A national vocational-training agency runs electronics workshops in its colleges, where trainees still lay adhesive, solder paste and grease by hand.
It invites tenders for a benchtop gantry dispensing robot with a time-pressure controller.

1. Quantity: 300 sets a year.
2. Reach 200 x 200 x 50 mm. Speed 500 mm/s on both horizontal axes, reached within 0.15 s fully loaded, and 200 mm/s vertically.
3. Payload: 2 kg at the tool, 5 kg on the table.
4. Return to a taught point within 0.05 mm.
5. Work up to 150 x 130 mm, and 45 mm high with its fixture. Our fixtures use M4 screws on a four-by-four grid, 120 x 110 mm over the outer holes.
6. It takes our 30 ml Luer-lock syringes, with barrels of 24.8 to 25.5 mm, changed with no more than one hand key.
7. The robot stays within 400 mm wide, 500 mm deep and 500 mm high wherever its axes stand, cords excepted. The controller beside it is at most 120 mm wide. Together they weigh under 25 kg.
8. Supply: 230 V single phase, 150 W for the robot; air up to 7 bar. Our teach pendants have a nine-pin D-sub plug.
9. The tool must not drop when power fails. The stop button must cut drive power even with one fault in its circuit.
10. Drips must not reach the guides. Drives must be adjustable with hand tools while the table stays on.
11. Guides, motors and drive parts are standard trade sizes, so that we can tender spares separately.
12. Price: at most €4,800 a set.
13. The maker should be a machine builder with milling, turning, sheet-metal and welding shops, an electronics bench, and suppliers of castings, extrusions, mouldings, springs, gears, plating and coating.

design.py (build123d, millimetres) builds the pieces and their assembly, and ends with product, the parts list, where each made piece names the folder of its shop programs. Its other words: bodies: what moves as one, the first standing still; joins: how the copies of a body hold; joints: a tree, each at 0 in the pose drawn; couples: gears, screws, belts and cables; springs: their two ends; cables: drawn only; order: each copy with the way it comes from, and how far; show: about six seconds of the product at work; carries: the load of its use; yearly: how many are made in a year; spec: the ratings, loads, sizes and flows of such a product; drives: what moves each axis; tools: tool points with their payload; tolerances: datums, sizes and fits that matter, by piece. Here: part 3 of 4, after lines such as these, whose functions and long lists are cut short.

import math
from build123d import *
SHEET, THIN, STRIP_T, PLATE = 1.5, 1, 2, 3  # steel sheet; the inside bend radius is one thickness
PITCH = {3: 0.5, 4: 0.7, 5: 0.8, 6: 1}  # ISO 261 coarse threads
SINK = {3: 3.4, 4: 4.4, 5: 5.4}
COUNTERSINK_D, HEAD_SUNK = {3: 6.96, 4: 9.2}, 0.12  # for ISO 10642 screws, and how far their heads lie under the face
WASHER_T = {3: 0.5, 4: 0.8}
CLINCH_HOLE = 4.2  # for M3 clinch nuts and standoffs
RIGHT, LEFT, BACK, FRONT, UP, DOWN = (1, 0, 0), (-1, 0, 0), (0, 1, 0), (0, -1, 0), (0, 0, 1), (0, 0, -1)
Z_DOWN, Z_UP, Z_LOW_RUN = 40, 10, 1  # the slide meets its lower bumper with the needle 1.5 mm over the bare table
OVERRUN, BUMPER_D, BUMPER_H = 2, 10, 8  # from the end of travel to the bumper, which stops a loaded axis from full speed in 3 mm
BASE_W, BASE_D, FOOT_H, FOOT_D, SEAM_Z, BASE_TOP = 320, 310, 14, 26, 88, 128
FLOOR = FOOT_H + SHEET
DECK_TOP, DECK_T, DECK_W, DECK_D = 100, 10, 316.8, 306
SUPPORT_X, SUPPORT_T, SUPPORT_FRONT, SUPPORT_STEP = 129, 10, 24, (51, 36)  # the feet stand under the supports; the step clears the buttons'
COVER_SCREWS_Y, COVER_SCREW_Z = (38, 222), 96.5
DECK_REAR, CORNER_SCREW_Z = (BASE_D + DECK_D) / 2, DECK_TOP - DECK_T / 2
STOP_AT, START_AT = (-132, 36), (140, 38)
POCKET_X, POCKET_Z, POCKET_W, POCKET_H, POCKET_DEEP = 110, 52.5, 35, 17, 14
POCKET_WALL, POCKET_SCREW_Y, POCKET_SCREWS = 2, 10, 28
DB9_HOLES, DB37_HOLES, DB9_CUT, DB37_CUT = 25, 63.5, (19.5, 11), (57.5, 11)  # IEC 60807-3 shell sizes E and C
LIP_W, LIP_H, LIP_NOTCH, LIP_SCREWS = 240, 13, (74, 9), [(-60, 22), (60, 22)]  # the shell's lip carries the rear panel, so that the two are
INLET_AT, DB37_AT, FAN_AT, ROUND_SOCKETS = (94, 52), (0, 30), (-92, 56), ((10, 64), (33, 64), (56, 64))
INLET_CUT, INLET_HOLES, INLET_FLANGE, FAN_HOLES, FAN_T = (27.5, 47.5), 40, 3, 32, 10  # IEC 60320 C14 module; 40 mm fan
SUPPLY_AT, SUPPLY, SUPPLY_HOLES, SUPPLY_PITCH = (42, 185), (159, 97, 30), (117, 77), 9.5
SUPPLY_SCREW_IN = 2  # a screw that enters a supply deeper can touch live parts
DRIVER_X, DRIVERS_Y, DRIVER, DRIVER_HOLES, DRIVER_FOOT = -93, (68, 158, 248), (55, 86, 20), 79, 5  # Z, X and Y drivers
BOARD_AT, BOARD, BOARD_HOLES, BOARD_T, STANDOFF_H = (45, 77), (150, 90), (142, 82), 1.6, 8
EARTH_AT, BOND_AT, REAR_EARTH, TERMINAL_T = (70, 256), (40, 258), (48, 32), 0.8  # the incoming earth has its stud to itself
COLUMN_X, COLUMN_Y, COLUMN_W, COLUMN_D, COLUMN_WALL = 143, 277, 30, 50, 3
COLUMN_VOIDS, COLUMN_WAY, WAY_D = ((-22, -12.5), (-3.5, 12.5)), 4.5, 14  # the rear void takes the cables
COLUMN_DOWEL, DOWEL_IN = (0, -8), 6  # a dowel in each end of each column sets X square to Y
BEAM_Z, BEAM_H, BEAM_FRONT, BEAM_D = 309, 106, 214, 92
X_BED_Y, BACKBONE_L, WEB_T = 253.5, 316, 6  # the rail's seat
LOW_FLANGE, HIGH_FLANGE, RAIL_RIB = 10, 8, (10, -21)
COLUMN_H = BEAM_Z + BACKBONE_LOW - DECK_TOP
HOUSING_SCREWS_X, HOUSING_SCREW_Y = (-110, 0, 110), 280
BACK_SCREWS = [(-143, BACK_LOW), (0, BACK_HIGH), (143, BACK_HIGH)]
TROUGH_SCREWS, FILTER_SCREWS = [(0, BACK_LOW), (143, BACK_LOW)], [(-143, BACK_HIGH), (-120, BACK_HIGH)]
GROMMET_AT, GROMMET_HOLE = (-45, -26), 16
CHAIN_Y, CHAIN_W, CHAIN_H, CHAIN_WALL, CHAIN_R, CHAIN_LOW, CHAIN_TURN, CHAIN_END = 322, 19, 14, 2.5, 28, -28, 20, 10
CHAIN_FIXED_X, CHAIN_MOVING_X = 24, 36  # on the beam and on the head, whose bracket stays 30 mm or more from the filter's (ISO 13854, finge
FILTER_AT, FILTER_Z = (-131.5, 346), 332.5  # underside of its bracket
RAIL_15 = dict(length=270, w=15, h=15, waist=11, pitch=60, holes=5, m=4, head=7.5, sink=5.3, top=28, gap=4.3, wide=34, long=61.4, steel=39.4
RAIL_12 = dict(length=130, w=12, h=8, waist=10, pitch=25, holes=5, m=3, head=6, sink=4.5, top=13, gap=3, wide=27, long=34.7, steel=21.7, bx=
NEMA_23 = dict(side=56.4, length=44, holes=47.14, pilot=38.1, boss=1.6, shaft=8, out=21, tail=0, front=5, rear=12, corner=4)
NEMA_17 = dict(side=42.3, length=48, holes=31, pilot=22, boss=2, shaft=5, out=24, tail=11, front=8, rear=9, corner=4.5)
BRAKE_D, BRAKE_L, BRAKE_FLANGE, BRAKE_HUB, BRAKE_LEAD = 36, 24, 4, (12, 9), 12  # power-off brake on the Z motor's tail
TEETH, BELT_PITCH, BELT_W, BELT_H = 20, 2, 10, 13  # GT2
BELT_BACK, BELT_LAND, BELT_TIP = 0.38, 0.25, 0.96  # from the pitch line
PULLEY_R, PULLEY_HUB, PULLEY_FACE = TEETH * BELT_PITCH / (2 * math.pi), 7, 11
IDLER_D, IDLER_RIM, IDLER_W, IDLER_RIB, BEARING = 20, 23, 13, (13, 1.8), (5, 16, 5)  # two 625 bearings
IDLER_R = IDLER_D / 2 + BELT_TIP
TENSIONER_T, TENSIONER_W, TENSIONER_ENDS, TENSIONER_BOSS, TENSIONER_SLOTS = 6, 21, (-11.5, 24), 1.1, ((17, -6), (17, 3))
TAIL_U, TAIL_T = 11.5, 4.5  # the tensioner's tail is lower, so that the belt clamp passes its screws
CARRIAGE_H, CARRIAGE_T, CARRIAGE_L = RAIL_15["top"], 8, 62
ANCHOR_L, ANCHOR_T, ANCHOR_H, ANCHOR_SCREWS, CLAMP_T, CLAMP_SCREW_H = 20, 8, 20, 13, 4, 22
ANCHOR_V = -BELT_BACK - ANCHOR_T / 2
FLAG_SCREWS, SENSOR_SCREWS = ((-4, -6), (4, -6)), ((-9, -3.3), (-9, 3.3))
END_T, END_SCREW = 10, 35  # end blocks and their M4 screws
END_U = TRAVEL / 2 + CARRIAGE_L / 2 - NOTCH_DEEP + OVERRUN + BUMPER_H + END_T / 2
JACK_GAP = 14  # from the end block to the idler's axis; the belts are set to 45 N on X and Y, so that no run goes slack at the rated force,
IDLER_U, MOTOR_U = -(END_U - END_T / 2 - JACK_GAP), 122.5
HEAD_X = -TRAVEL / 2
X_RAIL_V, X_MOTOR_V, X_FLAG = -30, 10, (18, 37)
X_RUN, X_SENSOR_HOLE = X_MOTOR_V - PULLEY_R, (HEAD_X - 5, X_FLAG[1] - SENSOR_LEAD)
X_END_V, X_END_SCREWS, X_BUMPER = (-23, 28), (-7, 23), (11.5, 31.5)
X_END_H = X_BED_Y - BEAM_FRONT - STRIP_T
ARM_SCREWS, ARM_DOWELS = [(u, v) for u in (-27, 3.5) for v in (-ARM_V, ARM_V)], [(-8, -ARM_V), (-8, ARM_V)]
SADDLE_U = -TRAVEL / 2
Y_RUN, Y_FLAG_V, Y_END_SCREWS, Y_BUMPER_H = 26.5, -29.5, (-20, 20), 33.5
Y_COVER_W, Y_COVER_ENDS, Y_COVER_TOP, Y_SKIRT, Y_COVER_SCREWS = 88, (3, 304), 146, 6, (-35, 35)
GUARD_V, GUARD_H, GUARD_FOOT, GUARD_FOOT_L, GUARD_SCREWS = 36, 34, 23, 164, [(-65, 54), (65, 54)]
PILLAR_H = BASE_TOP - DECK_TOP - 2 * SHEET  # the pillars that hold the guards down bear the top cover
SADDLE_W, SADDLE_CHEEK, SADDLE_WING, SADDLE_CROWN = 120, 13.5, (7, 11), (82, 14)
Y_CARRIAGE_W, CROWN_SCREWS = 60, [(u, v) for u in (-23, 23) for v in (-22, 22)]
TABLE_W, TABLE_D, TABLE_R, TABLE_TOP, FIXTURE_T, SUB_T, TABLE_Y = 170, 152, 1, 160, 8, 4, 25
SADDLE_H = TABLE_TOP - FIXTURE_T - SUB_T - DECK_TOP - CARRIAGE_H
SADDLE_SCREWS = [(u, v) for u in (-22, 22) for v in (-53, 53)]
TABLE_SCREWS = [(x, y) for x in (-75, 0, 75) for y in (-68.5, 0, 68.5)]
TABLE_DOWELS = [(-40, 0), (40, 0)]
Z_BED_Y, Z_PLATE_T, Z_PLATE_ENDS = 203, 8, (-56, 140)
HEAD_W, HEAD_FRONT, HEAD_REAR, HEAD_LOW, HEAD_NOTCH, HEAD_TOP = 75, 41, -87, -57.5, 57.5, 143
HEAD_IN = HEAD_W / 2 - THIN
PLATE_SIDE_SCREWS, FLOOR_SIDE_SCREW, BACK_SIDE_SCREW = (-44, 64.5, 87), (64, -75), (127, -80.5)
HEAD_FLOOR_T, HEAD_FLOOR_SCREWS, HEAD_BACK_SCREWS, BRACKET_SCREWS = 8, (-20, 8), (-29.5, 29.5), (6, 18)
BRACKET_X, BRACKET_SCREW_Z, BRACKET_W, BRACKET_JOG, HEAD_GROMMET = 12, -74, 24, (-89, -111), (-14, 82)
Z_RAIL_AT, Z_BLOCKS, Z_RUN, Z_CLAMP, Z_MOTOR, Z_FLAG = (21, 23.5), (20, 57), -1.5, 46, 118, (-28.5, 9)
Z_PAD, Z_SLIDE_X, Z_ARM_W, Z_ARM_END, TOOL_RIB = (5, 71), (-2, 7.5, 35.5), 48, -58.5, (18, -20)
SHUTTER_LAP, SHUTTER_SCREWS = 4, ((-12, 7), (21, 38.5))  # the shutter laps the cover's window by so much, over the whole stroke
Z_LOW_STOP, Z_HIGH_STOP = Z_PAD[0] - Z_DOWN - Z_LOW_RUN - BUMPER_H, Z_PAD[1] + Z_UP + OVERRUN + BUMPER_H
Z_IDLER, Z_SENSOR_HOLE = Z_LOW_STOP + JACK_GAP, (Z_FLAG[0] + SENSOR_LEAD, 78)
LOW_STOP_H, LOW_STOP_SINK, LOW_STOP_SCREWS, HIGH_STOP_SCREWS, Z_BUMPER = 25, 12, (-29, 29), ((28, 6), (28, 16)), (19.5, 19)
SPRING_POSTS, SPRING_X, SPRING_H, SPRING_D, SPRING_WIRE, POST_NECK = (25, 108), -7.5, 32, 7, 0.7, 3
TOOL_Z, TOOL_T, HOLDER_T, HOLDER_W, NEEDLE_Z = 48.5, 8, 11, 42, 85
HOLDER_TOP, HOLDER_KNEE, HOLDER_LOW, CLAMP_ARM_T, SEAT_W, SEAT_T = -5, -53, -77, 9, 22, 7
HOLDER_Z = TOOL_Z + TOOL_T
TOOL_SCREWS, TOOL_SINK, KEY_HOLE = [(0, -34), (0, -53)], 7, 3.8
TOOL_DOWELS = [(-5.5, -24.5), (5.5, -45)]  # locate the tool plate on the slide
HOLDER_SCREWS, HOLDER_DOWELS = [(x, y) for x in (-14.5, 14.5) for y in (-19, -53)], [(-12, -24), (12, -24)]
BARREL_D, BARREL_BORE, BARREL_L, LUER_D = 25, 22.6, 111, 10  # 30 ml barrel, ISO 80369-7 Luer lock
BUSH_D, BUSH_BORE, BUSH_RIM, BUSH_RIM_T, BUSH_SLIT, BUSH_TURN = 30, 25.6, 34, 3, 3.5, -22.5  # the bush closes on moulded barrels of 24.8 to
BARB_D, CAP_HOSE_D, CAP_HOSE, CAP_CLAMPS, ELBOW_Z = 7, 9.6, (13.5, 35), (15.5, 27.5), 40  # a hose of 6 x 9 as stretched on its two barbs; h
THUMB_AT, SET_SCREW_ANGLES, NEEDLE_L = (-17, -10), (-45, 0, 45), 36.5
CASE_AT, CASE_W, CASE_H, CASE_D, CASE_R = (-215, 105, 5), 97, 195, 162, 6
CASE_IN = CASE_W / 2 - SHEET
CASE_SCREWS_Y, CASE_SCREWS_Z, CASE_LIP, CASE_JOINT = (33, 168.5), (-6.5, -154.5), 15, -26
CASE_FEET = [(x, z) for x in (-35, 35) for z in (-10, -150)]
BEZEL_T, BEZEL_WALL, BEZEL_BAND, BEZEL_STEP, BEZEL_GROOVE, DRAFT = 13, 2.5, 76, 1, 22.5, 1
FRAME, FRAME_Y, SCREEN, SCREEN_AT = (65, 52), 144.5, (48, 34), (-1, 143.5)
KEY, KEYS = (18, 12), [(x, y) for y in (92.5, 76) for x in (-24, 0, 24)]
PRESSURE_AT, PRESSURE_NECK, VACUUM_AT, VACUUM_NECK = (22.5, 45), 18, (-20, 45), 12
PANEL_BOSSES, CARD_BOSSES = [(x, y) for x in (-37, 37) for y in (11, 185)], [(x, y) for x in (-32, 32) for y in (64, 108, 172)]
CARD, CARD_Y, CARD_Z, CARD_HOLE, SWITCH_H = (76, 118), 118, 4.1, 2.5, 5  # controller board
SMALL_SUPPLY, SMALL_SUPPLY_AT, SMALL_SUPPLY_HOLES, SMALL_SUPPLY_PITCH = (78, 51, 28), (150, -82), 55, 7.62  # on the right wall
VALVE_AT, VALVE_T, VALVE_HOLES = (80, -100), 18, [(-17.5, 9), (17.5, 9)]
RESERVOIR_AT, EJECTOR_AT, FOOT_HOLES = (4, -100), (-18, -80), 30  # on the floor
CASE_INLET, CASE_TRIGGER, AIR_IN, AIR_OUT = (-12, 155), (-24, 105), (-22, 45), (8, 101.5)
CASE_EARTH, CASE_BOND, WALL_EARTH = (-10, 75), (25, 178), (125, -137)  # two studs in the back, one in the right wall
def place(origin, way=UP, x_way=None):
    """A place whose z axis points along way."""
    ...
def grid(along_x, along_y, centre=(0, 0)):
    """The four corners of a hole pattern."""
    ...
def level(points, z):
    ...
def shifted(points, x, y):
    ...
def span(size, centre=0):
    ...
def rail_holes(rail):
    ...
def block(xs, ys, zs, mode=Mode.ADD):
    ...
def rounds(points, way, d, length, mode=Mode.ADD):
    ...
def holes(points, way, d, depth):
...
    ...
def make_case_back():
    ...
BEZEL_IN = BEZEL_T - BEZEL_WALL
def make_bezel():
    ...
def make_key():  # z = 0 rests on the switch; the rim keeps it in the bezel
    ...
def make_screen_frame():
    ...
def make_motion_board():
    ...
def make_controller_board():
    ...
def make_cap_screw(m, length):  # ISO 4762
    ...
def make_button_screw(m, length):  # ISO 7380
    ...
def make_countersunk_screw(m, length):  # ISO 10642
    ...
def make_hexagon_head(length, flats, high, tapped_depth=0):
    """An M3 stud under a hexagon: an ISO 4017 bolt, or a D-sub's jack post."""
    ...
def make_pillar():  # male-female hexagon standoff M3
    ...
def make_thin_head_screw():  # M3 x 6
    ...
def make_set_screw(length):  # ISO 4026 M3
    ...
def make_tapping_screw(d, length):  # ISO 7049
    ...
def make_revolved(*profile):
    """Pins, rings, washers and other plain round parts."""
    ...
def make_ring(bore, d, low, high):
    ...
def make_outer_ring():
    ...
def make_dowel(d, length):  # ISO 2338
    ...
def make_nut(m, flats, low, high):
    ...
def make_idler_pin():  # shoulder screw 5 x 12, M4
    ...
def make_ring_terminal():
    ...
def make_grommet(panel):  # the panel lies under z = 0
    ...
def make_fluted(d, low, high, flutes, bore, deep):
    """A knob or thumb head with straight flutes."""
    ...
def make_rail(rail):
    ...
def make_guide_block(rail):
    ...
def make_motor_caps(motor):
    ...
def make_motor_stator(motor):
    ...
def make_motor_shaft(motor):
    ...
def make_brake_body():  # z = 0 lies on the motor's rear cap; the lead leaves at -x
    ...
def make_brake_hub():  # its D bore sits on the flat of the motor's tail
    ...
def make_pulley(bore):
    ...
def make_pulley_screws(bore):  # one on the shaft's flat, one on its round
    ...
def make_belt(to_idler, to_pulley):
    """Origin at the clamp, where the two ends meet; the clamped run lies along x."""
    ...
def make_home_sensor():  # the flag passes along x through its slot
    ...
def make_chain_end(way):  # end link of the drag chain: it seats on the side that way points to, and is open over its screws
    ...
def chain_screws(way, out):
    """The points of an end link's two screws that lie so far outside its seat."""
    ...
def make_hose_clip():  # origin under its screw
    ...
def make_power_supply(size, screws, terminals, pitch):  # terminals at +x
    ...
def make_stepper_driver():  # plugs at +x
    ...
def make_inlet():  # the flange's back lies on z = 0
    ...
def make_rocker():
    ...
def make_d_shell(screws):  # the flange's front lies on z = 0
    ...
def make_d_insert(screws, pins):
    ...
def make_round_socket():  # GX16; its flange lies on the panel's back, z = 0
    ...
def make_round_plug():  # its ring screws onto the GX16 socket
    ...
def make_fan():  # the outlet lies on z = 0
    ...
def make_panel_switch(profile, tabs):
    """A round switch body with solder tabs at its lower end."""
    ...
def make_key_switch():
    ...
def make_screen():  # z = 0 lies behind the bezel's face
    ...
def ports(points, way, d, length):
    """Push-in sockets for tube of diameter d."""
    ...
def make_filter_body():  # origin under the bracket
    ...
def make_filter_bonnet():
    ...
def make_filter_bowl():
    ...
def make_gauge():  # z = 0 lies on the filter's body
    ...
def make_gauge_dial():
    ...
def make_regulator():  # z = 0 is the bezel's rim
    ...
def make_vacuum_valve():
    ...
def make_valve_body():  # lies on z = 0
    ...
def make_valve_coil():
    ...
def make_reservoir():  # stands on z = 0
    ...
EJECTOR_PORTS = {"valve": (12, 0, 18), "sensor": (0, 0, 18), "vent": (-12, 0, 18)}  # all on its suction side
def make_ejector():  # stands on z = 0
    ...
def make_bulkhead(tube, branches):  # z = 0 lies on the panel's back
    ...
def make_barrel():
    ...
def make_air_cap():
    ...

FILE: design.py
def make_cap_elbow():  # from the hose on the cap's barb to the 4 mm tube; z = 0 is the barrel's top
    foot = CAP_HOSE[1] - 10
    with BuildPart() as elbow:
        turned([(0, foot), (BARB_D / 2 - 0.5, foot), (BARB_D / 2, foot + 2), (BARB_D / 2, CAP_HOSE[1]), (5, CAP_HOSE[1]), (5, ELBOW_Z + 4), (4, ELBOW_Z + 5), (0, ELBOW_Z + 5)])
        ports([(0, 0, ELBOW_Z)], RIGHT, 4, 16)
        holes([(0, 0, foot)], UP, 2.5, ELBOW_Z + 1.5 - foot)
        holes([(0, 0, ELBOW_Z)], RIGHT, 2.5, 3)
    return elbow.part


def make_ear_clamp():  # as crimped
    with BuildPart() as clamp:
        rounds([(0, 0, 0)], UP, CAP_HOSE_D + 1, 5)
        block(span(3.5), (0, CAP_HOSE_D / 2 + 2.5), (0, 5))
        holes([(0, 0, 0)], UP, CAP_HOSE_D, 5)
    return clamp.part


# Places
BEAM = place((0, X_BED_Y, BEAM_Z), FRONT, RIGHT)
Y_BED = place((0, BASE_D / 2, DECK_TOP), UP, BACK)
HEAD = place((HEAD_X, Z_BED_Y, BEAM_Z), FRONT, RIGHT)
Z_BED = HEAD * Rot(0, 0, 90)
CASE = place(CASE_AT, FRONT, RIGHT)
WORLD, FLIP = Location(), Rot(180, 0, 0)
LINES = [BEAM * Pos(0, X_RUN), Y_BED * Pos(0, Y_RUN), Z_BED * Pos(0, -Z_RUN)]  # the clamped runs of the X, Y and Z belts
IDLERS = [line * Pos(u, IDLER_R) for line, u in zip(LINES, (IDLER_U, IDLER_U, Z_IDLER))]
AXLES = [line * Pos(u, PULLEY_R) for line, u in zip(LINES, (MOTOR_U, MOTOR_U, Z_MOTOR))]
CLAMPS = [line * Pos(u, 0, CARRIAGE_H) for line, u in zip(LINES, (HEAD_X, SADDLE_U, Z_CLAMP))]
MOTORS = [axle * Pos(0, 0, -web) for axle, web in zip(AXLES, (WEB_T, WEB_T, Z_PLATE_T))]
BRAKE = MOTORS[2] * Pos(0, 0, -NEMA_17["length"])
PULLEYS = [axle * Pos(0, 0, BELT_H - PULLEY_HUB - 1 - PULLEY_FACE / 2) for axle in AXLES]
BEARINGS = [idler * Pos(0, 0, h) for idler in IDLERS for h in (BELT_H - IDLER_RIB[1] / 2 - BEARING[2], BELT_H + IDLER_RIB[1] / 2)]
RAILS = [BEAM * Pos(0, X_RAIL_V), Y_BED]
Z_RAIL = Z_BED * Pos(Z_RAIL_AT[1], -Z_RAIL_AT[0])
SENSORS = [BEAM * Pos(HEAD_X + X_FLAG[0], X_FLAG[1]), Y_BED * Pos(SADDLE_U, Y_FLAG_V), Z_BED * Pos(Z_FLAG[1] + Z_UP, -Z_FLAG[0])]
FLAGS = [SENSORS[0] * Pos(0, 0, CARRIAGE_H), SENSORS[1] * Pos(0, 0, CARRIAGE_H) * Rot(0, 0, 180), SENSORS[2] * Pos(-Z_UP, 0, CARRIAGE_H)]
CARRIAGE, SADDLE = BEAM * Pos(HEAD_X, 0, CARRIAGE_H), Y_BED * Pos(SADDLE_U, 0, CARRIAGE_H)
TABLE = Pos(0, TABLE_Y, TABLE_TOP - FIXTURE_T)
HOLDER = HEAD * Pos(0, 0, HOLDER_Z)
SYRINGE = Pos(HEAD_X, Z_BED_Y - NEEDLE_Z, BEAM_Z + HOLDER_LOW + SEAT_T)
CAP = SYRINGE * Pos(0, 0, BARREL_L)
SHUTTER = HEAD * Pos(0, 0, CARRIAGE_H + CARRIAGE_T)
BUSH = Pos(HEAD_X, Z_BED_Y - NEEDLE_Z, BEAM_Z + HOLDER_TOP)
THUMB = BUSH * Pos(THUMB_AT[0], -THUMB_AT[1])
CHAIN_ENDS = [BEAM * Pos(CHAIN_FIXED_X, CHAIN_LOW, CHAIN_Z), BEAM * Pos(HEAD_X + CHAIN_MOVING_X, CHAIN_LOW + 2 * CHAIN_R, CHAIN_Z)]
CLIP = HEAD * place((HEAD_W / 2, PLATE_SIDE_SCREWS[2], -Z_PLATE_T / 2), RIGHT, DOWN)
FILTER = Pos(*FILTER_AT, FILTER_Z)
GAUGE = FILTER * place((-20, 0, -26), LEFT, FRONT)
BOARD_PLACE = Pos(*BOARD_AT, FOOT_H + STANDOFF_H)
CARD_PLACE = CASE * place((0, CARD_Y, CARD_Z), DOWN, LEFT)
CASE_BACK = CASE * Pos(0, 0, -CASE_D)
DRIVERS = [Pos(DRIVER_X, y, FLOOR) for y in DRIVERS_Y]
INLETS = [place((INLET_AT[0], BASE_D, INLET_AT[1]), BACK, LEFT), CASE_BACK * place((*CASE_INLET, 0), DOWN, LEFT)]
ROUNDS = [place((x, BASE_D - SHEET, z), BACK, LEFT) for x, z in ROUND_SOCKETS]
TRIGGER = CASE_BACK * place((*CASE_TRIGGER, THIN), DOWN, LEFT)
BULKHEADS = [CASE_BACK * place((*at, THIN), DOWN, LEFT) for at in (AIR_IN, AIR_OUT)]
DB9 = place((POCKET_X, POCKET_DEEP + POCKET_WALL, POCKET_Z), FRONT, RIGHT)
DB37 = place((DB37_AT[0], BASE_D - SHEET, DB37_AT[1]), BACK, LEFT)
FAN = place((FAN_AT[0], BASE_D - SHEET, FAN_AT[1]), FRONT, RIGHT)
STOP, START = Pos(*STOP_AT, BASE_TOP), Pos(*START_AT, BASE_TOP)

STUDS = [(Pos(*EARTH_AT, FOOT_H), SHEET, [0]), (Pos(*BOND_AT, FOOT_H), SHEET, [-45, 90]), (place((REAR_EARTH[0], BASE_D, REAR_EARTH[1]), FRONT, RIGHT), SHEET, [0]),
         (CASE_BACK * Pos(*CASE_EARTH), THIN, [90]), (CASE_BACK * Pos(*CASE_BOND), THIN, [-90]), (CASE * place((CASE_W / 2, *WALL_EARTH), LEFT, BACK), SHEET, [0, 180])]  # place, wall, and the ways that its terminals point
TERMINALS = [stud * Pos(0, 0, wall + WASHER_T[4] + k * TERMINAL_T) * Rot(0, 0, turn) for stud, wall, turns in STUDS for k, turn in enumerate(turns)]
SMALL = CASE * place((CASE_IN, *SMALL_SUPPLY_AT), LEFT, DOWN)
VALVE = CASE * place((CASE_IN, *VALVE_AT), LEFT, UP)
RESERVOIR, EJECTOR = (CASE * place((x, SHEET, z), BACK, DOWN) for x, z in (RESERVOIR_AT, EJECTOR_AT))
PRESSURE, VACUUM = CASE * Pos(*PRESSURE_AT), CASE * Pos(*VACUUM_AT)


def seats(frame, points, way=UP):
    """Places of fasteners on a frame; way points from the shank to the head."""
    return [frame * place(p, way) for p in points]


def both_sides(frame, half, points):
    """Places on the left and the right wall, facing out."""
    return [frame * place((side * half, *p), (side, 0, 0)) for side in (-1, 1) for p in points]


def spot(frame, *local):
    """A point of a frame in the product's coordinates."""
    return [round(v, 3) for v in (frame * Pos(*local)).position]


if __name__ == "__main__":
    cap = {size: make_cap_screw(*size) for size in ((3, 8), (3, 12), (3, 16), (3, 18), (3, 20), (4, 8), (4, 10), (4, 16), (4, 20), (4, END_SCREW), (5, 20))}
    button = {size: make_button_screw(*size) for size in ((3, 4), (3, 6), (3, 8), (3, 10), (3, 16), (3, 25), (4, 10))}
    flat_head = {size: make_countersunk_screw(*size) for size in ((3, 8), (4, 12))}
    serrated = {m: make_ring(m + 0.3, 2 * m, 0, WASHER_T[m]) for m in (3, 4)}
    nut = {3: make_nut(3, 5.5, 0, 2.4), 4: make_nut(4, 7, 0, 3.2)}
    support, corner_cover, guard, x_end, y_end = make_side_support(), make_corner_cover(), make_y_guard(), make_x_end_block(), make_y_end_block()
    tensioner, idler, anchor, clamp, flag, key = make_tensioner(), make_idler(), make_belt_anchor(), make_belt_clamp(), make_home_flag(), make_key()
    rail, runner, z_runner = make_rail(RAIL_15), make_guide_block(RAIL_15), make_guide_block(RAIL_12)
    caps, stator, shaft = make_motor_caps(NEMA_23), make_motor_stator(NEMA_23), make_motor_shaft(NEMA_23)
    pulley, pulley_screws, belt = make_pulley(NEMA_23["shaft"]), make_pulley_screws(NEMA_23["shaft"]), make_belt(HEAD_X - IDLER_U, MOTOR_U - HEAD_X)
    inner_ring, outer_ring, idler_pin = make_ring(BEARING[0], 8.5, 0, BEARING[2]), make_outer_ring(), make_idler_pin()
    sensor, driver, inlet, rocker, round_socket, key_switch = make_home_sensor(), make_stepper_driver(), make_inlet(), make_rocker(), make_round_socket(), make_key_switch()
    round_plug, washer, plunger = make_round_plug(), make_ring(3.2, 7, 0, WASHER_T[3]), make_revolved((0, 2.3), (1.7, 2.3), (1.7, SWITCH_H), (0, SWITCH_H))
    cable_bush = make_revolved((5.8, -1.5), (8.5, -1.5), (8.5, 0), (WAY_D / 2, 0), (WAY_D / 2, DECK_T + 3), (5.8, DECK_T + 3))
    bumper = make_revolved((0, -6), (1.5, -6), (1.5, 0), (BUMPER_D / 2, 0), (BUMPER_D / 2, BUMPER_H - 1), (BUMPER_D / 2 - 1, BUMPER_H), (0, BUMPER_H))
    post = make_revolved((0, -5), (1.5, -5), (1.5, 0), (2.5, 0), (2.5, 1.5), (POST_NECK / 2, 1.5), (POST_NECK / 2, 9.5), (2.5, 9.5), (2.5, 11), (0, 11))
    foot = make_revolved((0, -FOOT_H), (FOOT_D / 2 - 2, -FOOT_H), (FOOT_D / 2 - 0.5, 1.5 - FOOT_H), (FOOT_D / 2, 0), (3, 0), (3, 12), (0, 12))
    case_foot = make_revolved((0, -CASE_AT[2]), (5, -CASE_AT[2]), (6, 0), (0, 0))
    clinch = make_revolved((1.5, -0.9), (CLINCH_HOLE / 2, -0.9), (CLINCH_HOLE / 2, 0), (3.15, 0), (3.15, 1.5), (1.5, 1.5))
    standoff, stud = make_ring(3, CLINCH_HOLE, 0, STANDOFF_H), make_revolved((0, 0), (2, 0), (2, 9.5), (1.55, 10), (0, 10))
    terminal, socket_nut, bulkhead_nut = make_ring_terminal(), make_nut(16, 18, 0, 2), make_nut(14, 17, 0, 4)
    set_screw, bezel_screw, card_screw, dowel, tool_dowel = make_set_screw(6), make_tapping_screw(2.9, 9.5), make_tapping_screw(2.2, 6.5), make_dowel(4, 2 * DOWEL_IN), make_dowel(3, 2 * DOWEL_IN)
    table_dowel, jack_bolt, ear_clamp = make_dowel(3, 2 * SUB_T), make_hexagon_head(16, 5.5, 2), make_ear_clamp()
    pillar, jack_post, thin_head = make_pillar(), make_hexagon_head(6, 4.75, 4.8, 4), make_thin_head_screw()
    bush_screws = [(Vector(0, HOLDER_TOP - CLAMP_ARM_T / 2, REACH) + Vector(way) * (BUSH_D / 2 + 6), way) for way in SET_SCREW_WAYS]
    head_sides = [HEAD * place((side * HEAD_W / 2, *at), (side, 0, 0)) for side, screws in HEAD_SIDE_SCREWS.items() for at in screws]
    case_sides = [(y, z) for z in CASE_SCREWS_Z for y in CASE_SCREWS_Y]
    cover_seats, shell_seats = both_sides(WORLD, BASE_W / 2, [(y, COVER_SCREW_Z) for y in COVER_SCREWS_Y]), seats(WORLD, level(SHELL_SCREWS, FOOT_H), DOWN)
    supply_seats = seats(WORLD, level(SUPPLY_SCREWS, FOOT_H), DOWN) + seats(CASE, [(CASE_W / 2, y, z) for y, z in SMALL_SUPPLY_SCREWS], RIGHT)
    jacks = [at * place((-JACK_GAP - END_T, 0, TENSIONER_T / 2), LEFT, BACK) for at in IDLERS]
    chain_ends = list(zip(CHAIN_ENDS, (FRONT, DOWN), (SHEET, PLATE)))

    assembly = Compound(children=[
        Pos(0, 0, DECK_TOP) * make_deck(),  # Deck
        *[Pos(x, 0, FLOOR) * support for x in (-SUPPORT_X, SUPPORT_X)],  # Side support
        *[at * cap[5, 20] for at in seats(WORLD, level(SUPPORT_SCREWS, DECK_TOP - SINK[5]))],  # Support screw
        Pos(-COLUMN_X, COLUMN_Y, DECK_TOP) * make_left_column(),  # Left column
        Pos(COLUMN_X, COLUMN_Y, DECK_TOP) * make_right_column(),  # Right column
        *[at * cap[5, 20] for at in seats(WORLD, level(COLUMN_SCREWS, DECK_TOP - DECK_T + SINK[5]), DOWN) + seats(WORLD, level(COLUMN_SCREWS, DECK_TOP + COLUMN_H + LOW_FLANGE))],  # Column screw
        *[at * dowel for z in (DECK_TOP, DECK_TOP + COLUMN_H) for at in seats(WORLD, level(COLUMN_DOWELS, z - DOWEL_IN))],  # Column dowel
        *[at * cable_bush for z, way in ((DECK_TOP - DECK_T, UP), (DECK_TOP + COLUMN_H + LOW_FLANGE, DOWN)) for at in seats(WORLD, level(CABLE_WAYS, z), way)],  # Cable bush
        Pos(0, 0, BASE_TOP) * make_top_cover(),  # Top cover
        *[at * serrated[3] for at in cover_seats],  # Top cover washer
        *[at * Pos(0, 0, WASHER_T[3]) * button[3, 6] for at in cover_seats],  # Top cover screw
        *[Pos(x, DECK_REAR, BASE_TOP) * corner_cover for x in (-COLUMN_X, COLUMN_X)],  # Corner cover
        *[place((x, DECK_REAR + SHEET, CORNER_SCREW_Z), BACK) * button[3, 6] for x in (-COLUMN_X, COLUMN_X)],  # Corner screw
        Pos(0, 0, FOOT_H) * make_base_shell(),  # Base shell
        *[at * serrated[4] for at in shell_seats],  # Shell washer
        *[at * Pos(0, 0, WASHER_T[4]) * button[4, 10] for at in shell_seats],  # Shell screw
        *[Pos(x, y, FOOT_H) * foot for x, y in FEET],  # Foot
        place((0, BASE_D - SHEET, 0), BACK, LEFT) * make_rear_panel(),  # Rear panel
        *[at * button[4, 10] for at in seats(WORLD, [(x, BASE_D, z) for x, z in REAR_SCREWS], BACK)],  # Rear panel screw
        *[at * clinch for at in seats(WORLD, [(x, BASE_D - 2 * SHEET, z) for x, z in LIP_SCREWS], FRONT)],  # Lip nut
        *[at * button[3, 6] for at in seats(WORLD, [(x, BASE_D, z) for x, z in LIP_SCREWS], BACK)],  # Lip screw

        STOP * make_ring(16.2, 39, 0, 1.2),  # Stop button plate
        STOP * make_panel_switch([(0, -25), (8, -25), (8, 1.2), (9, 1.2), (9, 8), (8.3, 8.8), (7.55, 8.8), (7.55, 2), (0, 2)], grid(7, 7)),  # Stop button body
        STOP * make_revolved((0, 5), (7.5, 5), (7.5, 12.5), (11.5, 12.5), (12, 13), (12, 16.5), (11, 17.3), (0, 17.8)),  # Stop button head
        STOP * make_nut(16, 19, -SHEET - 4, -SHEET),  # Stop button nut
        START * make_panel_switch([(0, -23), (9.5, -23), (9.5, 0), (11.5, 0), (11.5, 0.8), (8.5, 3.5), (7.3, 3.5), (7.3, 2), (8, 2), (8, 0), (0, 0)], [(-3.5, 0), (3.5, 0)]),  # Start button body
        START * make_revolved((0, 1), (7.9, 1), (7.9, 2), (7.2, 2), (7.2, 3.8), (0, 4)),  # Start button cap
        START * make_nut(19, 22, -SHEET - 3, -SHEET),  # Start button nut
        Pos(POCKET_X, 0, FLOOR) * make_socket_housing(),  # Socket housing
        DB9 * make_d_shell(DB9_HOLES),  # Pendant socket shell
        DB9 * make_d_insert(DB9_HOLES, 9),  # Pendant socket insert
        DB37 * make_d_shell(DB37_HOLES),  # IO socket shell
        DB37 * make_d_insert(DB37_HOLES, 37),  # IO socket insert
        *[frame * Pos(x, 0, wall) * Rot(0, 0, 90) * jack_post for frame, apart, wall in ((DB9, DB9_HOLES, POCKET_WALL), (DB37, DB37_HOLES, SHEET)) for x in span(apart)],  # Jack post
        *[at * round_socket for at in ROUNDS + [TRIGGER]],  # Round socket
        *[at * socket_nut for at in [at * Pos(0, 0, SHEET) for at in ROUNDS] + [TRIGGER * Pos(0, 0, THIN)]],  # Round socket nut
        *[at * round_plug for at in (ROUNDS[0], TRIGGER)],  # Trigger plug
        *[at * inlet for at in INLETS],  # Mains inlet
        *[at * rocker for at in INLETS],  # Mains switch rocker
        *[at * Pos(x, 0, INLET_FLANGE - HEAD_SUNK) * flat_head[3, 8] for at in INLETS for x in span(INLET_HOLES)],  # Inlet screw
        *[at * Pos(x, 0, -wall) * FLIP * clinch for at, wall in zip(INLETS, (SHEET, THIN)) for x in span(INLET_HOLES)],  # Inlet nut
        FAN * make_fan(),  # Fan
        *[at * button[3, 16] for at in seats(FAN, level(grid(FAN_HOLES, FAN_HOLES), -SHEET), DOWN)],  # Fan screw
        *[at * nut[3] for at in seats(FAN, level(grid(FAN_HOLES, FAN_HOLES), FAN_T))],  # Fan nut
        Pos(*SUPPLY_AT, FLOOR) * make_power_supply(SUPPLY, grid(*SUPPLY_HOLES), 7, SUPPLY_PITCH),  # Power supply
        *[at * washer for at in supply_seats],  # Supply washer
        *[at * Pos(0, 0, WASHER_T[3]) * button[3, 4] for at in supply_seats],  # Supply screw
        *[at * driver for at in DRIVERS],  # Stepper driver
        *[at * clinch for at in seats(WORLD, level(DRIVER_SCREWS, FOOT_H), DOWN)],  # Driver nut
        *[at * button[3, 8] for at in seats(WORLD, level(DRIVER_SCREWS, FLOOR + DRIVER_FOOT))],  # Driver screw
        *[at * button[3, 6] for at in seats(WORLD, level(HOUSING_FOOT, FOOT_H), DOWN)],  # Floor screw
        BOARD_PLACE * make_motion_board(),  # Motion board
        *[at * standoff for at in seats(BOARD_PLACE, level(BOARD_SCREWS, -STANDOFF_H))],  # Standoff
        *[at * button[3, 6] for at in seats(BOARD_PLACE, level(BOARD_SCREWS, BOARD_T))],  # Board screw
        *[at * stud for at, _, _ in STUDS],  # Earth stud
        *[at * Pos(0, 0, wall) * serrated[4] for at, wall, _ in STUDS],  # Earth washer
        *[at * terminal for at in TERMINALS],  # Earth terminal
        *[at * Pos(0, 0, wall + WASHER_T[4] + len(turns) * TERMINAL_T) * nut[4] for at, wall, turns in STUDS],  # Earth nut

        *[at * rail for at in RAILS],  # Rail 15
        *[at * Pos(u, 0, RAIL_15["h"] - RAIL_15["sink"]) * cap[4, 16] for at in RAILS for u in rail_holes(RAIL_15)],  # Rail screw
        *[at * Pos(u, 0) * runner for at, u in zip(RAILS, (HEAD_X, SADDLE_U))],  # Guide block 15
        *[at * caps for at in MOTORS[:2]],  # Motor 57 caps
        *[at * stator for at in MOTORS[:2]],  # Motor 57 stator
        *[at * shaft for at in MOTORS[:2]],  # Motor 57 shaft
        *[at * cap[4, 10] for motor in MOTORS[:2] for at in seats(motor, level(grid(NEMA_23["holes"], NEMA_23["holes"]), -NEMA_23["front"]), DOWN)],  # Motor screw
        *[at * pulley for at in PULLEYS[:2]],  # Pulley
        *[at * pulley_screws for at in PULLEYS[:2]],  # Pulley set screws
        *[at * Pos(0, 0, BELT_H - CARRIAGE_H) * belt for at in CLAMPS[:2]],  # Belt
        *[at * tensioner for at in IDLERS],  # Tensioner
        *[at * button[3, 10] for frame in IDLERS for at in seats(frame, level(TENSIONER_SLOTS, TAIL_T))],  # Tensioner screw
        *[at * jack_bolt for at in jacks[:2]],  # Jack bolt
        jacks[2] * cap[3, 16],  # Jack screw
        *[at * Pos(0, 0, BELT_H) * idler for at in IDLERS],  # Idler
        *[at * inner_ring for at in BEARINGS],  # Idler bearing inner ring
        *[at * outer_ring for at in BEARINGS],  # Idler bearing outer ring
        *[at * Pos(0, 0, TENSIONER_T + TENSIONER_BOSS) * idler_pin for at in IDLERS],  # Idler pin
        *[at * anchor for at in CLAMPS],  # Belt anchor
        *[at * Pos(u, ANCHOR_V, CARRIAGE_T - SINK[3]) * cap[3, 12] for at in CLAMPS for u in span(ANCHOR_SCREWS)],  # Anchor screw
        *[at * clamp for at in CLAMPS],  # Belt clamp
        *[at * place((0, BELT_LAND + CLAMP_T, CLAMP_SCREW_H - CARRIAGE_H), BACK) * button[4, 10] for at in CLAMPS],  # Clamp screw
        *[at * sensor for at in SENSORS],  # Home sensor
        *[at * button[3, 8] for frame in SENSORS for at in seats(frame, level(SENSOR_SCREWS, 3))],  # Sensor screw
        *[at * flag for at in FLAGS],  # Home flag
        *[at * button[3, 6] for frame in FLAGS for at in seats(frame, level(FLAG_SCREWS, -THIN), DOWN)],  # Flag screw
        *[bed * place((side * (END_U - END_T / 2), *at), (-side, 0, 0)) * bumper for bed, at in ((BEAM, X_BUMPER), (Y_BED, (0, Y_BUMPER_H))) for side in (-1, 1)],  # Bumper
        *[HEAD * place((Z_BUMPER[0], y, Z_BUMPER[1]), way) * bumper for y, way in ((Z_LOW_STOP, BACK), (Z_HIGH_STOP, FRONT))],  # Bumper

        *[Y_BED * Pos(u, 0) * y_end for u in (-END_U, END_U)],  # Y end block
        *[BEAM * Pos(u, 0) * x_end for u in (-END_U, END_U)],  # X end block
        *[bed * Pos(u, v, END_SCREW - 5.5) * cap[4, END_SCREW] for bed, across in ((BEAM, X_END_SCREWS), (Y_BED, Y_END_SCREWS)) for u in (-END_U, END_U) for v in across],  # End block screw
        *[Y_BED * Rot(0, 0, turn) * guard for turn in (0, 180)],  # Y guard
        *[at * pillar for turn in (0, 180) for at in seats(Y_BED * Rot(0, 0, turn), level(GUARD_SCREWS, SHEET))],  # Guard pillar
        SADDLE * make_y_carriage(),  # Y carriage
        SADDLE * make_saddle(),  # Saddle
        *[at * flat_head[4, 12] for at in seats(SADDLE, level(CROWN_SCREWS, SADDLE_CROWN[1] - HEAD_SUNK))],  # Saddle screw
        Pos(0, 0, Y_COVER_TOP) * make_y_cover(),  # Y cover
        *[Pos(x, y, Y_COVER_TOP) * thin_head for x in Y_COVER_SCREWS for y in span(2 * END_U, BASE_D / 2)],  # Y cover screw
        TABLE * Pos(0, 0, -SUB_T) * make_sub_plate(),  # Table sub-plate
        *[at * flat_head[4, 12] for at in seats(SADDLE, level(SADDLE_SCREWS, SADDLE_H + SUB_T - HEAD_SUNK))],  # Sub-plate screw
        *[at * table_dowel for at in seats(TABLE, level(TABLE_DOWELS, -SUB_T))],  # Table dowel
        TABLE * make_fixture_plate(),  # Fixture plate
        *[at * cap[3, 8] for at in seats(TABLE, level(TABLE_SCREWS, FIXTURE_T - SINK[3]))],  # Fixture screw

        BEAM * make_backbone(),  # Backbone
        CARRIAGE * make_x_carriage(),  # X carriage
        *[at * cap[4, 8] for frame in (CARRIAGE * Pos(0, X_RAIL_V), SADDLE) for at in seats(frame, level(grid(RAIL_15["bx"], RAIL_15["by"]), CARRIAGE_T - SINK[4]))],  # Carriage screw
        *[at * dowel for at in seats(CARRIAGE, level(ARM_DOWELS, ARM_H - DOWEL_IN))],  # Carriage dowel
        BEAM * make_beam_housing(),  # Beam housing
        *[at * button[3, 6] for at in seats(WORLD, [(x, HOUSING_SCREW_Y, BEAM_Z + BEAM_H / 2) for x in HOUSING_SCREWS_X])],  # Housing screw
        BEAM * Pos(0, 0, X_END_H) * make_beam_strip(),  # Beam strip
        *[BEAM * Pos(u, 0, HOUSING_FRONT) * button[3, 6] for u in (-END_U, END_U)],  # Strip screw
        BEAM * Pos(0, 0, HOUSING_REAR) * make_beam_back(),  # Beam back
        *[at * button[3, 8] for at in seats(BEAM, level(BACK_SCREWS, HOUSING_REAR) + level(TROUGH_SCREWS, HOUSING_REAR - SHEET), DOWN)],  # Beam back screw
        BEAM * Pos(*GROMMET_AT, HOUSING_REAR + SHEET) * make_grommet(SHEET),  # Beam grommet
        BEAM * Pos(0, 0, HOUSING_REAR) * make_chain_trough(),  # Chain trough
        CHAIN_ENDS[0] * make_chain_end(FRONT),  # Chain fixed end
        CHAIN_ENDS[1] * make_chain_end(DOWN),  # Chain moving end
        *[at * flat_head[3, 8] for end, way, _ in chain_ends for at in seats(end, chain_screws(way, HEAD_SUNK - CHAIN_WALL), Vector(way) * -1)],  # Chain screw
        *[at * clinch for end, way, wall in chain_ends for at in seats(end, chain_screws(way, wall), way)],  # Chain nut
        FILTER * make_filter_bracket(),  # Filter bracket
        *[at * button[3, 10] for at in seats(BEAM, level(FILTER_SCREWS, HOUSING_REAR - PLATE), DOWN)],  # Filter bracket screw
        FILTER * make_filter_body(),  # Filter-regulator body
        FILTER * make_filter_bonnet(),  # Filter-regulator bonnet
        FILTER * make_ring(30, 36, PLATE, 9.5),  # Filter-regulator nut
        FILTER * make_filter_bowl(),  # Filter-regulator bowl
        FILTER * make_revolved((0, -51.5), (4, -51.5), (4, -46), (11.5, -46), (11.5, -70), (9.5, -72), (0, -72)),  # Filter-regulator element
        GAUGE * make_gauge(),  # Filter-regulator gauge
        GAUGE * make_gauge_dial(),  # Filter-regulator dial

        HEAD * make_z_plate(),  # Z plate
        *[at * cap[4, 10] for at in seats(HEAD, level(ARM_SCREWS + [(x, FLOOR_SIDE_SCREW[0]) for x in HEAD_FLOOR_SCREWS], -SINK[4]))],  # Z plate screw
        HEAD * Pos(0, FLOOR_SIDE_SCREW[0]) * make_head_floor(),  # Head floor
        Z_RAIL * make_rail(RAIL_12),  # Rail 12
        *[Z_RAIL * Pos(u, 0, RAIL_12["h"] - RAIL_12["sink"]) * cap[3, 8] for u in rail_holes(RAIL_12)],  # Z rail screw
        *[Z_RAIL * Pos(u - Z_RAIL_AT[1], 0) * z_runner for u in Z_BLOCKS],  # Guide block 12
        MOTORS[2] * make_motor_caps(NEMA_17),  # Motor 42 caps
        MOTORS[2] * make_motor_stator(NEMA_17),  # Motor 42 stator
        MOTORS[2] * make_motor_shaft(NEMA_17),  # Motor 42 shaft
        *[at * cap[3, 12] for at in seats(AXLES[2], level(grid(NEMA_17["holes"], NEMA_17["holes"]), 0))],  # Z motor screw
        BRAKE * make_brake_body(),  # Z brake body
        BRAKE * make_brake_hub(),  # Z brake hub
        *[at * cap[3, 8] for at in seats(BRAKE, level(grid(NEMA_17["holes"], NEMA_17["holes"]), -BRAKE_FLANGE), DOWN)],  # Z brake screw
        PULLEYS[2] * make_pulley(NEMA_17["shaft"]),  # Z pulley
        PULLEYS[2] * make_pulley_screws(NEMA_17["shaft"]),  # Z pulley set screws
        CLAMPS[2] * Pos(0, 0, BELT_H - CARRIAGE_H) * make_belt(Z_CLAMP - Z_IDLER, Z_MOTOR - Z_CLAMP),  # Z belt
        HEAD * Pos(0, Z_LOW_STOP) * make_z_low_stop(),  # Z low stop
        *[HEAD * Pos(x, Z_LOW_STOP - END_T / 2, LOW_STOP_H - LOW_STOP_SINK) * cap[4, 20] for x in LOW_STOP_SCREWS],  # Low stop screw
        HEAD * Pos(0, Z_HIGH_STOP) * make_z_high_stop(),  # Z high stop
        *[at * cap[4, END_SCREW] for at in seats(HEAD, level(shifted(HIGH_STOP_SCREWS, 0, Z_HIGH_STOP), END_SCREW - 7))],  # High stop screw
        HEAD * make_z_slide(),  # Z slide
        *[at * cap[3, 20] for at in seats(HEAD, level(Z_BLOCK_SCREWS, CARRIAGE_H + CARRIAGE_T - 6))],  # Slide screw

        *[HEAD * place((Z_SLIDE_X[0], y, SPRING_H), LEFT) * post for y in SPRING_POSTS],  # Spring post
        HEAD * place((SPRING_X, SPRING_POSTS[0] + POST_NECK / 2, SPRING_H), BACK) * make_z_spring(),  # Z spring
        SHUTTER * make_shutter(),  # Shutter
        *[at * thin_head for at in seats(SHUTTER, level(SHUTTER_SCREWS, SHEET))],  # Shutter screw
        HEAD * make_head_cover(),  # Head cover
        *[at * button[3, 6] for at in head_sides[:-1] + [CLIP * Pos(0, 0, 1)]],  # Head cover screw
        CLIP * make_hose_clip(),  # Hose clip
        HEAD * Pos(0, 0, HEAD_REAR) * make_head_back(),  # Head back
        HEAD * place((THIN - HEAD_IN, *BACK_SIDE_SCREW), RIGHT) * clinch,  # Head back nut
        *[at * button[3, 6] for at in seats(HEAD, [(x, FLOOR_SIDE_SCREW[0], HEAD_REAR) for x in HEAD_BACK_SCREWS], DOWN)],  # Head back screw
        HEAD * Pos(*HEAD_GROMMET, HEAD_REAR + THIN) * make_grommet(THIN),  # Head grommet
        HEAD * Pos(0, HEAD_FLOOR_TOP) * make_chain_bracket(),  # Chain bracket
        *[at * button[3, 10] for at in seats(HEAD, [(x, HEAD_FLOOR_TOP + PLATE, BRACKET_SCREW_Z) for x in BRACKET_SCREWS], BACK)],  # Bracket screw

        *[at * tool_dowel for at in seats(SHUTTER, level(TOOL_DOWELS, -DOWEL_IN))],  # Tool dowel
        HEAD * Pos(0, 0, TOOL_Z) * make_tool_plate(),  # Tool plate
        *[at * cap[4, 20] for at in seats(HOLDER, level(TOOL_SCREWS, -TOOL_SINK))],  # Tool plate screw
        HOLDER * make_syringe_holder(),  # Syringe holder
        *[at * cap[3, 18] for at in seats(HOLDER, level(HOLDER_SCREWS, -TOOL_T), DOWN)],  # Holder screw
        *[at * tool_dowel for at in seats(HOLDER, level(HOLDER_DOWELS, -DOWEL_IN))],  # Holder dowel
        BUSH * Rot(0, 0, BUSH_TURN - 90) * make_barrel_bush(),  # Barrel bush
        *[HOLDER * place(at, way) * set_screw for at, way in bush_screws + [((0, HOLDER_LOW + SEAT_T / 2, REACH + LUER_D / 2 + 6), UP)]],  # Set screw
        THUMB * make_revolved((0, -7), (1.5, -7), (1.5, 15.5), (3.75, 15.5), (3.75, 24.5), (2.5, 25.5), (0, 25.5)),  # Thumb screw
        THUMB * make_revolved((1.5, 0), (2.5, 0), (2.5, BUSH_RIM_T), (4.75, BUSH_RIM_T), (4.75, BUSH_RIM_T + 3), (1.5, BUSH_RIM_T + 3)),  # Thumb nut
        SYRINGE * make_barrel(),  # Syringe barrel
        SYRINGE * make_revolved((0, 66), (BARREL_BORE / 2, 70), (BARREL_BORE / 2, BARREL_L - 9), (10.3, BARREL_L - 9), (10.3, 71), (0, 67.5)),  # Syringe piston
        SYRINGE * make_air_cap(),  # Syringe air cap
        CAP * make_ring(BARB_D, CAP_HOSE_D, *CAP_HOSE),  # Cap hose
        CAP * make_cap_elbow(),  # Cap elbow
        *[CAP * Pos(0, 0, z) * ear_clamp for z in CAP_CLAMPS],  # Ear clamp
        SYRINGE * make_revolved((2, -6), (3.9, -6), (3.9, -9), (2.8, -9), (2.8, -21.5), (1.3, -23), (1.3, -24.5), (0.35, -24.5), (0.35, -19), (2, -15)),  # Needle hub
        SYRINGE * make_ring(0.4, 0.7, -NEEDLE_L, -19),  # Needle

        CASE * make_case(),  # Controller case
        CASE * make_case_cover(),  # Controller cover
        CASE * make_case_front(),  # Controller front
        CASE_BACK * make_case_back(),  # Controller back
        *[at * FLIP * clinch for at in both_sides(CASE, CASE_IN - THIN, case_sides)],  # Case nut
        *[at * serrated[3] for at in both_sides(CASE, CASE_W / 2, case_sides)],  # Case washer
        *[at * button[3, 6] for at in both_sides(CASE, CASE_W / 2 + WASHER_T[3], case_sides)],  # Case screw
        *[at * case_foot for at in seats(CASE, [(x, 0, z) for x, z in CASE_FEET], BACK)],  # Case foot
        CASE * make_bezel(),  # Bezel
        *[at * bezel_screw for at in seats(CASE, level(PANEL_BOSSES, -THIN), DOWN)],  # Bezel screw
        *[at * card_screw for at in seats(CASE, level(CARD_BOSSES, CARD_Z - BOARD_T), DOWN)],  # Card screw
        CASE * Pos(0, FRAME_Y, BEZEL_T - THIN) * make_screen_frame(),  # Screen frame
        CASE * Pos(*SCREEN_AT, BEZEL_IN) * make_screen(),  # Screen
        *[at * key for at in seats(CASE, level(KEYS, CARD_Z + SWITCH_H))],  # Key
        *[at * key_switch for at in seats(CASE, level(KEYS, CARD_Z))],  # Key switch
        *[at * plunger for at in seats(CASE, level(KEYS, CARD_Z))],  # Key switch plunger
        CARD_PLACE * make_controller_board(),  # Controller board
        PRESSURE * make_regulator(),  # Pressure regulator
        PRESSURE * make_nut(PRESSURE_NECK, 24, BEZEL_T, BEZEL_T + 4),  # Pressure regulator nut
        PRESSURE * make_fluted(32.5, 19, 38, 48, 6, 11),  # Pressure knob
        VACUUM * make_vacuum_valve(),  # Vacuum valve
        VACUUM * make_nut(VACUUM_NECK, 15.5, BEZEL_T, BEZEL_T + 2.5),  # Vacuum valve nut
        VACUUM * make_revolved((2, 17), (7, 17), (7, 28), (6.2, 28), (6.2, 29.5), (0, 29.5), (0, 25), (2, 25)),  # Vacuum knob
        VACUUM * make_revolved((6.2, 28), (7.2, 28), (7.2, 28.8), (6.2, 29.5)),  # Vacuum knob rim
        SMALL * make_power_supply(SMALL_SUPPLY, [(x, 0) for x in span(SMALL_SUPPLY_HOLES)], 5, SMALL_SUPPLY_PITCH),  # Controller supply
        VALVE * make_valve_body(),  # Shot valve body
        VALVE * make_valve_coil(),  # Shot valve coil
        *[at * button[3, 25] for at in seats(VALVE, level(VALVE_HOLES, -SHEET), DOWN)],  # Valve screw
        *[at * nut[3] for at in seats(VALVE, level(VALVE_HOLES, VALVE_T))],  # Valve nut
        RESERVOIR * make_reservoir(),  # Air reservoir
        EJECTOR * make_ejector(),  # Ejector
        EJECTOR * Pos(*EJECTOR_PORTS["vent"]) * make_revolved((1.4, 2), (2, 2), (2, 8), (4.25, 8), (4.25, 18), (0, 18), (0, 10), (1.4, 10)),  # Vent valve
        *[at * button[3, 6] for at in seats(CASE, [(x, 0, z) for x, z in FLOOR_SCREWS], FRONT)],  # Unit screw
        BULKHEADS[0] * make_bulkhead(6, (-5.5, 5.5)),  # Air inlet
        BULKHEADS[1] * make_bulkhead(4, (0,)),  # Air outlet
        *[at * Pos(0, 0, THIN) * bulkhead_nut for at in BULKHEADS],  # Bulkhead nut
    ])


def copies(name, first=1, last=None):
    return [f"{name}-{k}" for k in range(first, (last or first) + 1)]


def of_axis(axis, **counts):
    """The copies of shared pieces that belong to axis 0 (X), 1 (Y) or 2 (Z)."""
    return [copy for name, each in counts.items() for copy in copies(name.replace("_", " "), axis * each + 1, (axis + 1) * each)]


def one_each(*names):
    return [f"{name}-1" for name in names]


def threads(male, d, pitch, points, way, length):
    return [{"male": male, "d": d, "pitch": pitch, "from": list(p), "to": list(Vector(p) + Vector(way) * length)} for p in points]


def male(d, low, high, pitch=None):
    return threads(True, d, pitch or PITCH[d], [(0, 0, low)], UP, high - low)


def female(d, low, high, pitch=None):
    return threads(False, d, pitch or PITCH[d], [(0, 0, low)], UP, high - low)


def nuts(m, points, way, length):
    return threads(False, m, PITCH[m], points, way, length)


def unit(name, material, finish, grams, *screwed):
    return {"bought": name, "material": material, "finish": finish, "grams": grams, **({"threads": sum(screwed, [])} if screwed else {})}


def pulley_threads(is_male, bore):
    return [*threads(is_male, 3, 0.5, [(bore / 2, 0, PULLEY_HUB / 2)], RIGHT, 4), *threads(is_male, 3, 0.5, [(0, bore / 2, PULLEY_HUB / 2)], BACK, 3.5)]


def heading(frame, way=UP):
    return [round(b - a, 3) for a, b in zip(spot(frame, 0, 0, 0), spot(frame, *way))]


GREY, WHITE, BARE = "#4f4f4f paint", "#f2f2f2 paint", "aluminium"
STEEL, MILD, STRONG, ALLOY, PROFILE = "steel DC01", "mild steel S235", "structural steel S355", "aluminium 6061-T6", "aluminium 6063-T6"
MADE = {
    (STEEL, GREY): ["Base shell", "Rear panel", "Y guard", "Beam housing", "Beam back", "Chain trough", "Controller case", "Controller cover", "Controller front", "Controller back"],
    (STEEL, WHITE): ["Top cover", "Corner cover", "Head cover", "Head back"],
    (STEEL, "zinc steel"): ["Home flag", "Shutter"],
    (STRONG, GREY): ["Y cover"],
    (STRONG, WHITE): ["Beam strip"],
    (MILD, "zinc steel"): ["Chain bracket", "Filter bracket"],
    (PROFILE, GREY): ["Left column", "Right column"],
    (PROFILE, "#383838 anodised aluminium"): ["Backbone"],
    (ALLOY, "#484848 anodised aluminium"): ["Saddle", "Y end block", "X end block", "X carriage", "Y carriage", "Socket housing"],
    (ALLOY, "#b4aeaa anodised aluminium"): ["Fixture plate"],
    (ALLOY, BARE): ["Deck", "Side support", "Tensioner", "Idler", "Belt anchor", "Belt clamp", "Table sub-plate", "Z plate", "Head floor", "Z low stop", "Z high stop", "Z slide", "Tool plate", "Syringe holder"],
    ("acetal (POM)", "white plastic"): ["Barrel bush"],
    ("spring steel", "steel"): ["Z spring"],
    ("ABS", "#5a5a5a plastic"): ["Bezel"],
    ("ABS", "#3c3c3c plastic"): ["Key"],
    ("acrylic", "#242424 plastic"): ["Screen frame"],
    ("FR4", "green plastic"): ["Motion board", "Controller board"],
}
STANDARD = {  # the screws of the guides and drives, and all that ride on the table, head and slide, are set with medium thread lock
    "ISO4762 M5x20": ["Support screw", "Column screw"], "ISO4762 M4x8": ["Carriage screw"], "ISO4762 M4x10": ["Motor screw", "Z plate screw"],
    "ISO4762 M4x16": ["Rail screw"], "ISO4762 M4x20": ["Low stop screw", "Tool plate screw"], "ISO4762 M4x35": ["End block screw", "High stop screw"],
    "ISO4762 M3x8": ["Fixture screw", "Z rail screw", "Z brake screw"], "ISO4762 M3x12": ["Anchor screw", "Z motor screw"], "ISO4762 M3x16": ["Jack screw"], "ISO4017 M3x16": ["Jack bolt"],
    "ISO4762 M3x18": ["Holder screw"], "ISO4762 M3x20": ["Slide screw"], "ISO7380 M3x4": ["Supply screw"], "ISO7380 M4x10": ["Shell screw", "Rear panel screw", "Clamp screw"],
    "ISO7380 M3x6": ["Top cover screw", "Corner screw", "Lip screw", "Floor screw", "Board screw", "Flag screw", "Housing screw", "Strip screw", "Head cover screw", "Head back screw", "Case screw", "Unit screw"],
    "ISO7380 M3x8": ["Driver screw", "Sensor screw", "Beam back screw"], "ISO7380 M3x10": ["Tensioner screw", "Bracket screw", "Filter bracket screw"],
    "ISO7380 M3x16": ["Fan screw"], "ISO7380 M3x25": ["Valve screw"], "ISO10642 M3x8": ["Inlet screw", "Chain screw"], "ISO10642 M4x12": ["Saddle screw", "Sub-plate screw"],
    "ISO4026 M3x6": ["Set screw"], "TAPPING 2.9x9.5": ["Bezel screw"], "TAPPING 2.2x6.5": ["Card screw"],
    "ISO2338 4x12": ["Carriage dowel", "Column dowel"], "ISO2338 3x12": ["Holder dowel", "Tool dowel"], "ISO2338 3x8": ["Table dowel"],
    "CLINCH M3": ["Inlet nut", "Driver nut", "Chain nut", "Head back nut", "Case nut", "Lip nut"], "STANDOFF M3x8": ["Standoff"], "STUD M4x10": ["Earth stud"],
    "ISO4032 M3": ["Fan nut", "Valve nut"], "ISO4032 M4": ["Earth nut"], "ISO7089 M3": ["Supply washer"], "FOOT 12x5": ["Case foot"],
    "BEARING 625": ["Idler bearing inner ring", "Idler bearing outer ring"],
}
GUIDE_15, GUIDE_12 = "profile rail and carriage 15, standard, 270 long, 11.4 kN", "profile rail and two carriages miniature 12, standard, 130 long, 2.84 kN"
MOTOR_57, MOTOR_42 = "NEMA 23 stepper motor, 56 x 44, D shaft 8, 0.8 N m, 2 A", "NEMA 17 stepper motor, 42 x 48, double D shaft 5, 0.55 N m, 2 A"
BRAKE_UNIT = "spring-applied brake 0.4 N m, 24 V 5 W, D bore 5, 42 x 24"
PULLEY_57, PULLEY_42 = (f"timing pulley GT2, 20 teeth, 10 mm belt, bore {motor['shaft']}" for motor in (NEMA_23, NEMA_17))
STOP_UNIT, START_UNIT = "emergency stop button 16 mm, 24 mm head, twist release, 2 NC, 24 V 3 A", "panel push button 19 mm, short body, momentary, 24 V 2 A"
DB9_UNIT, DB37_UNIT, GX_UNIT = "D-sub socket, 9 pins, panel, with M3 nuts", "D-sub socket, 37 pins, panel, with M3 nuts", "GX16 panel socket, 4 pins, 125 V 5 A"
KEY_UNIT = "surface-mount key switch, 6 mm square, 5 high, 5.1 N"
INLET_UNIT = "IEC C14 inlet with two-pole switch, 4 A time-lag fuse and 4 A mains filter, 250 V"
FILTER_UNIT = "compressed air filter-regulator G1/4, 5 um, 10 bar, with square gauge and 6 mm elbows"
REGULATOR_UNIT, VACUUM_UNIT = "precision air regulator 0 to 7 bar, panel mount, with knob", "needle valve for 4 mm tube, panel mount, with knob"
VALVE_UNIT = "direct-acting pneumatic solenoid valve 3/2, vacuum to 7 bar, 24 V DC 3 W, closed at rest, with 4 mm elbows"
SYRINGE_UNIT, NEEDLE_UNIT = "dispensing syringe 30 ml, Luer lock, with piston and twist-on air cap", "dispensing needle 22 gauge x 12, Luer lock"
BOUGHT = {
    "Foot": unit("rubber foot 26 x 14 with stud M6 x 12", "rubber", "black rubber", 14, male(6, 0, 12)),
    "Stop button plate": unit("yellow backing plate 39 x 16", "PC", "#f5e616 plastic", 2),
    "Stop button body": unit(STOP_UNIT, "PA6", "#c4c4c4 plastic", 12, male(16, -9, 0, 1)),
    "Stop button head": unit(STOP_UNIT, "PA6", "#e01010 plastic", 4),
    "Stop button nut": unit("plastic panel nut M16 x 1", "PA6", "black plastic", 1, female(16, -SHEET - 4, -SHEET, 1)),
    "Start button body": unit(START_UNIT, "stainless steel 304", "stainless steel", 18, male(19, -12, 0, 1)),
    "Start button cap": unit(START_UNIT, "stainless steel 304", "stainless steel", 3),
    "Start button nut": unit("panel nut M19 x 1", "brass", "nickel", 4, female(19, -SHEET - 3, -SHEET, 1)),
    "Pendant socket shell": unit(DB9_UNIT, "steel", "nickel", 4, nuts(3, [(x, 0, 0) for x in span(DB9_HOLES)], DOWN, 5)),
    "Pendant socket insert": unit(DB9_UNIT, "PBT", "#12889c plastic", 3),
    "IO socket shell": unit(DB37_UNIT, "steel", "nickel", 9, nuts(3, [(x, 0, 0) for x in span(DB37_HOLES)], DOWN, 5)),
    "IO socket insert": unit(DB37_UNIT, "PBT", "white plastic", 9),
    "Round socket": unit(GX_UNIT, "zinc", "nickel", 12, male(16, 0, 11.5, 1)),
    "Round socket nut": unit("thin panel nut M16 x 1", "brass", "nickel", 1.4, female(16, 0, 2, 1)),
    "Trigger plug": unit("GX16 cable plug, 4 pins, keyed, with cable clamp", "zinc", "nickel", 16, female(16, 5, 11.5, 1)),
    "Mains inlet": unit(INLET_UNIT, "PA6", "black plastic", 55),
    "Mains switch rocker": unit(INLET_UNIT, "PC", "red plastic", 1.5),
    "Fan": unit("axial fan 40 x 40 x 10, 24 V 1.2 W, 11 m3/h", "PBT", "black plastic", 17),
    "Power supply": unit("enclosed power supply 100-240 V to 24 V 150 W, 6.5 A", "aluminium", "aluminium", 480, nuts(3, level(grid(*SUPPLY_HOLES), 0), UP, SUPPLY_SCREW_IN)),
    "Stepper driver": unit("microstepping driver 24 V, 3 A peak, 6400 steps a turn", "aluminium", "black paint", 115),
    **{name: unit("serrated lock washer DIN 6798 A M4", "spring steel", "zinc steel", 0.15) for name in ("Earth washer", "Shell washer")},
    **{name: unit("serrated lock washer DIN 6798 A M3", "spring steel", "zinc steel", 0.06) for name in ("Top cover washer", "Case washer")},
    "Jack post": unit("D-sub jack post, 4.75 across flats, 4.8 high, stud M3 x 6", "brass", "nickel", 0.9, male(3, -6, 0)),
    "Guard pillar": unit("male-female hexagon standoff M3 x 25 + 6, 5.5 across flats, brass", "brass", "brass", 5.57, male(3, -6, -0.75), female(3, PILLAR_H - 6, PILLAR_H)),
    **{name: unit("ultra-low head socket screw M3 x 6, head 6 x 0.8", "alloy steel", "black steel", 0.45, male(3, -6, 0)) for name in ("Y cover screw", "Shutter screw")},
    "Cable bush": unit("nylon push-in cable bush 14 x 11.6 x 13", "PA6", "black plastic", 0.8),
    "Earth terminal": unit("crimp ring terminal M4, 1.5 mm2", "copper", "tin", 1),
    "Rail 15": unit(GUIDE_15, "bearing steel", "ground steel", 390),
    "Guide block 15": unit(GUIDE_15, "bearing steel", "ground steel", 180, nuts(4, level(grid(RAIL_15["bx"], RAIL_15["by"]), RAIL_15["top"]), DOWN, RAIL_15["deep"])),
    "Rail 12": unit(GUIDE_12, "bearing steel", "ground steel", 85),
    "Guide block 12": unit(GUIDE_12, "bearing steel", "ground steel", 34, nuts(3, level(grid(RAIL_12["bx"], RAIL_12["by"]), RAIL_12["top"]), DOWN, RAIL_12["deep"])),
    "Motor 57 caps": unit(MOTOR_57, "die-cast aluminium", "aluminium", 100),
    "Motor 57 stator": unit(MOTOR_57, "laminated steel", "black paint", 420),
    "Motor 57 shaft": unit(MOTOR_57, "stainless steel 303", "ground steel", 10),
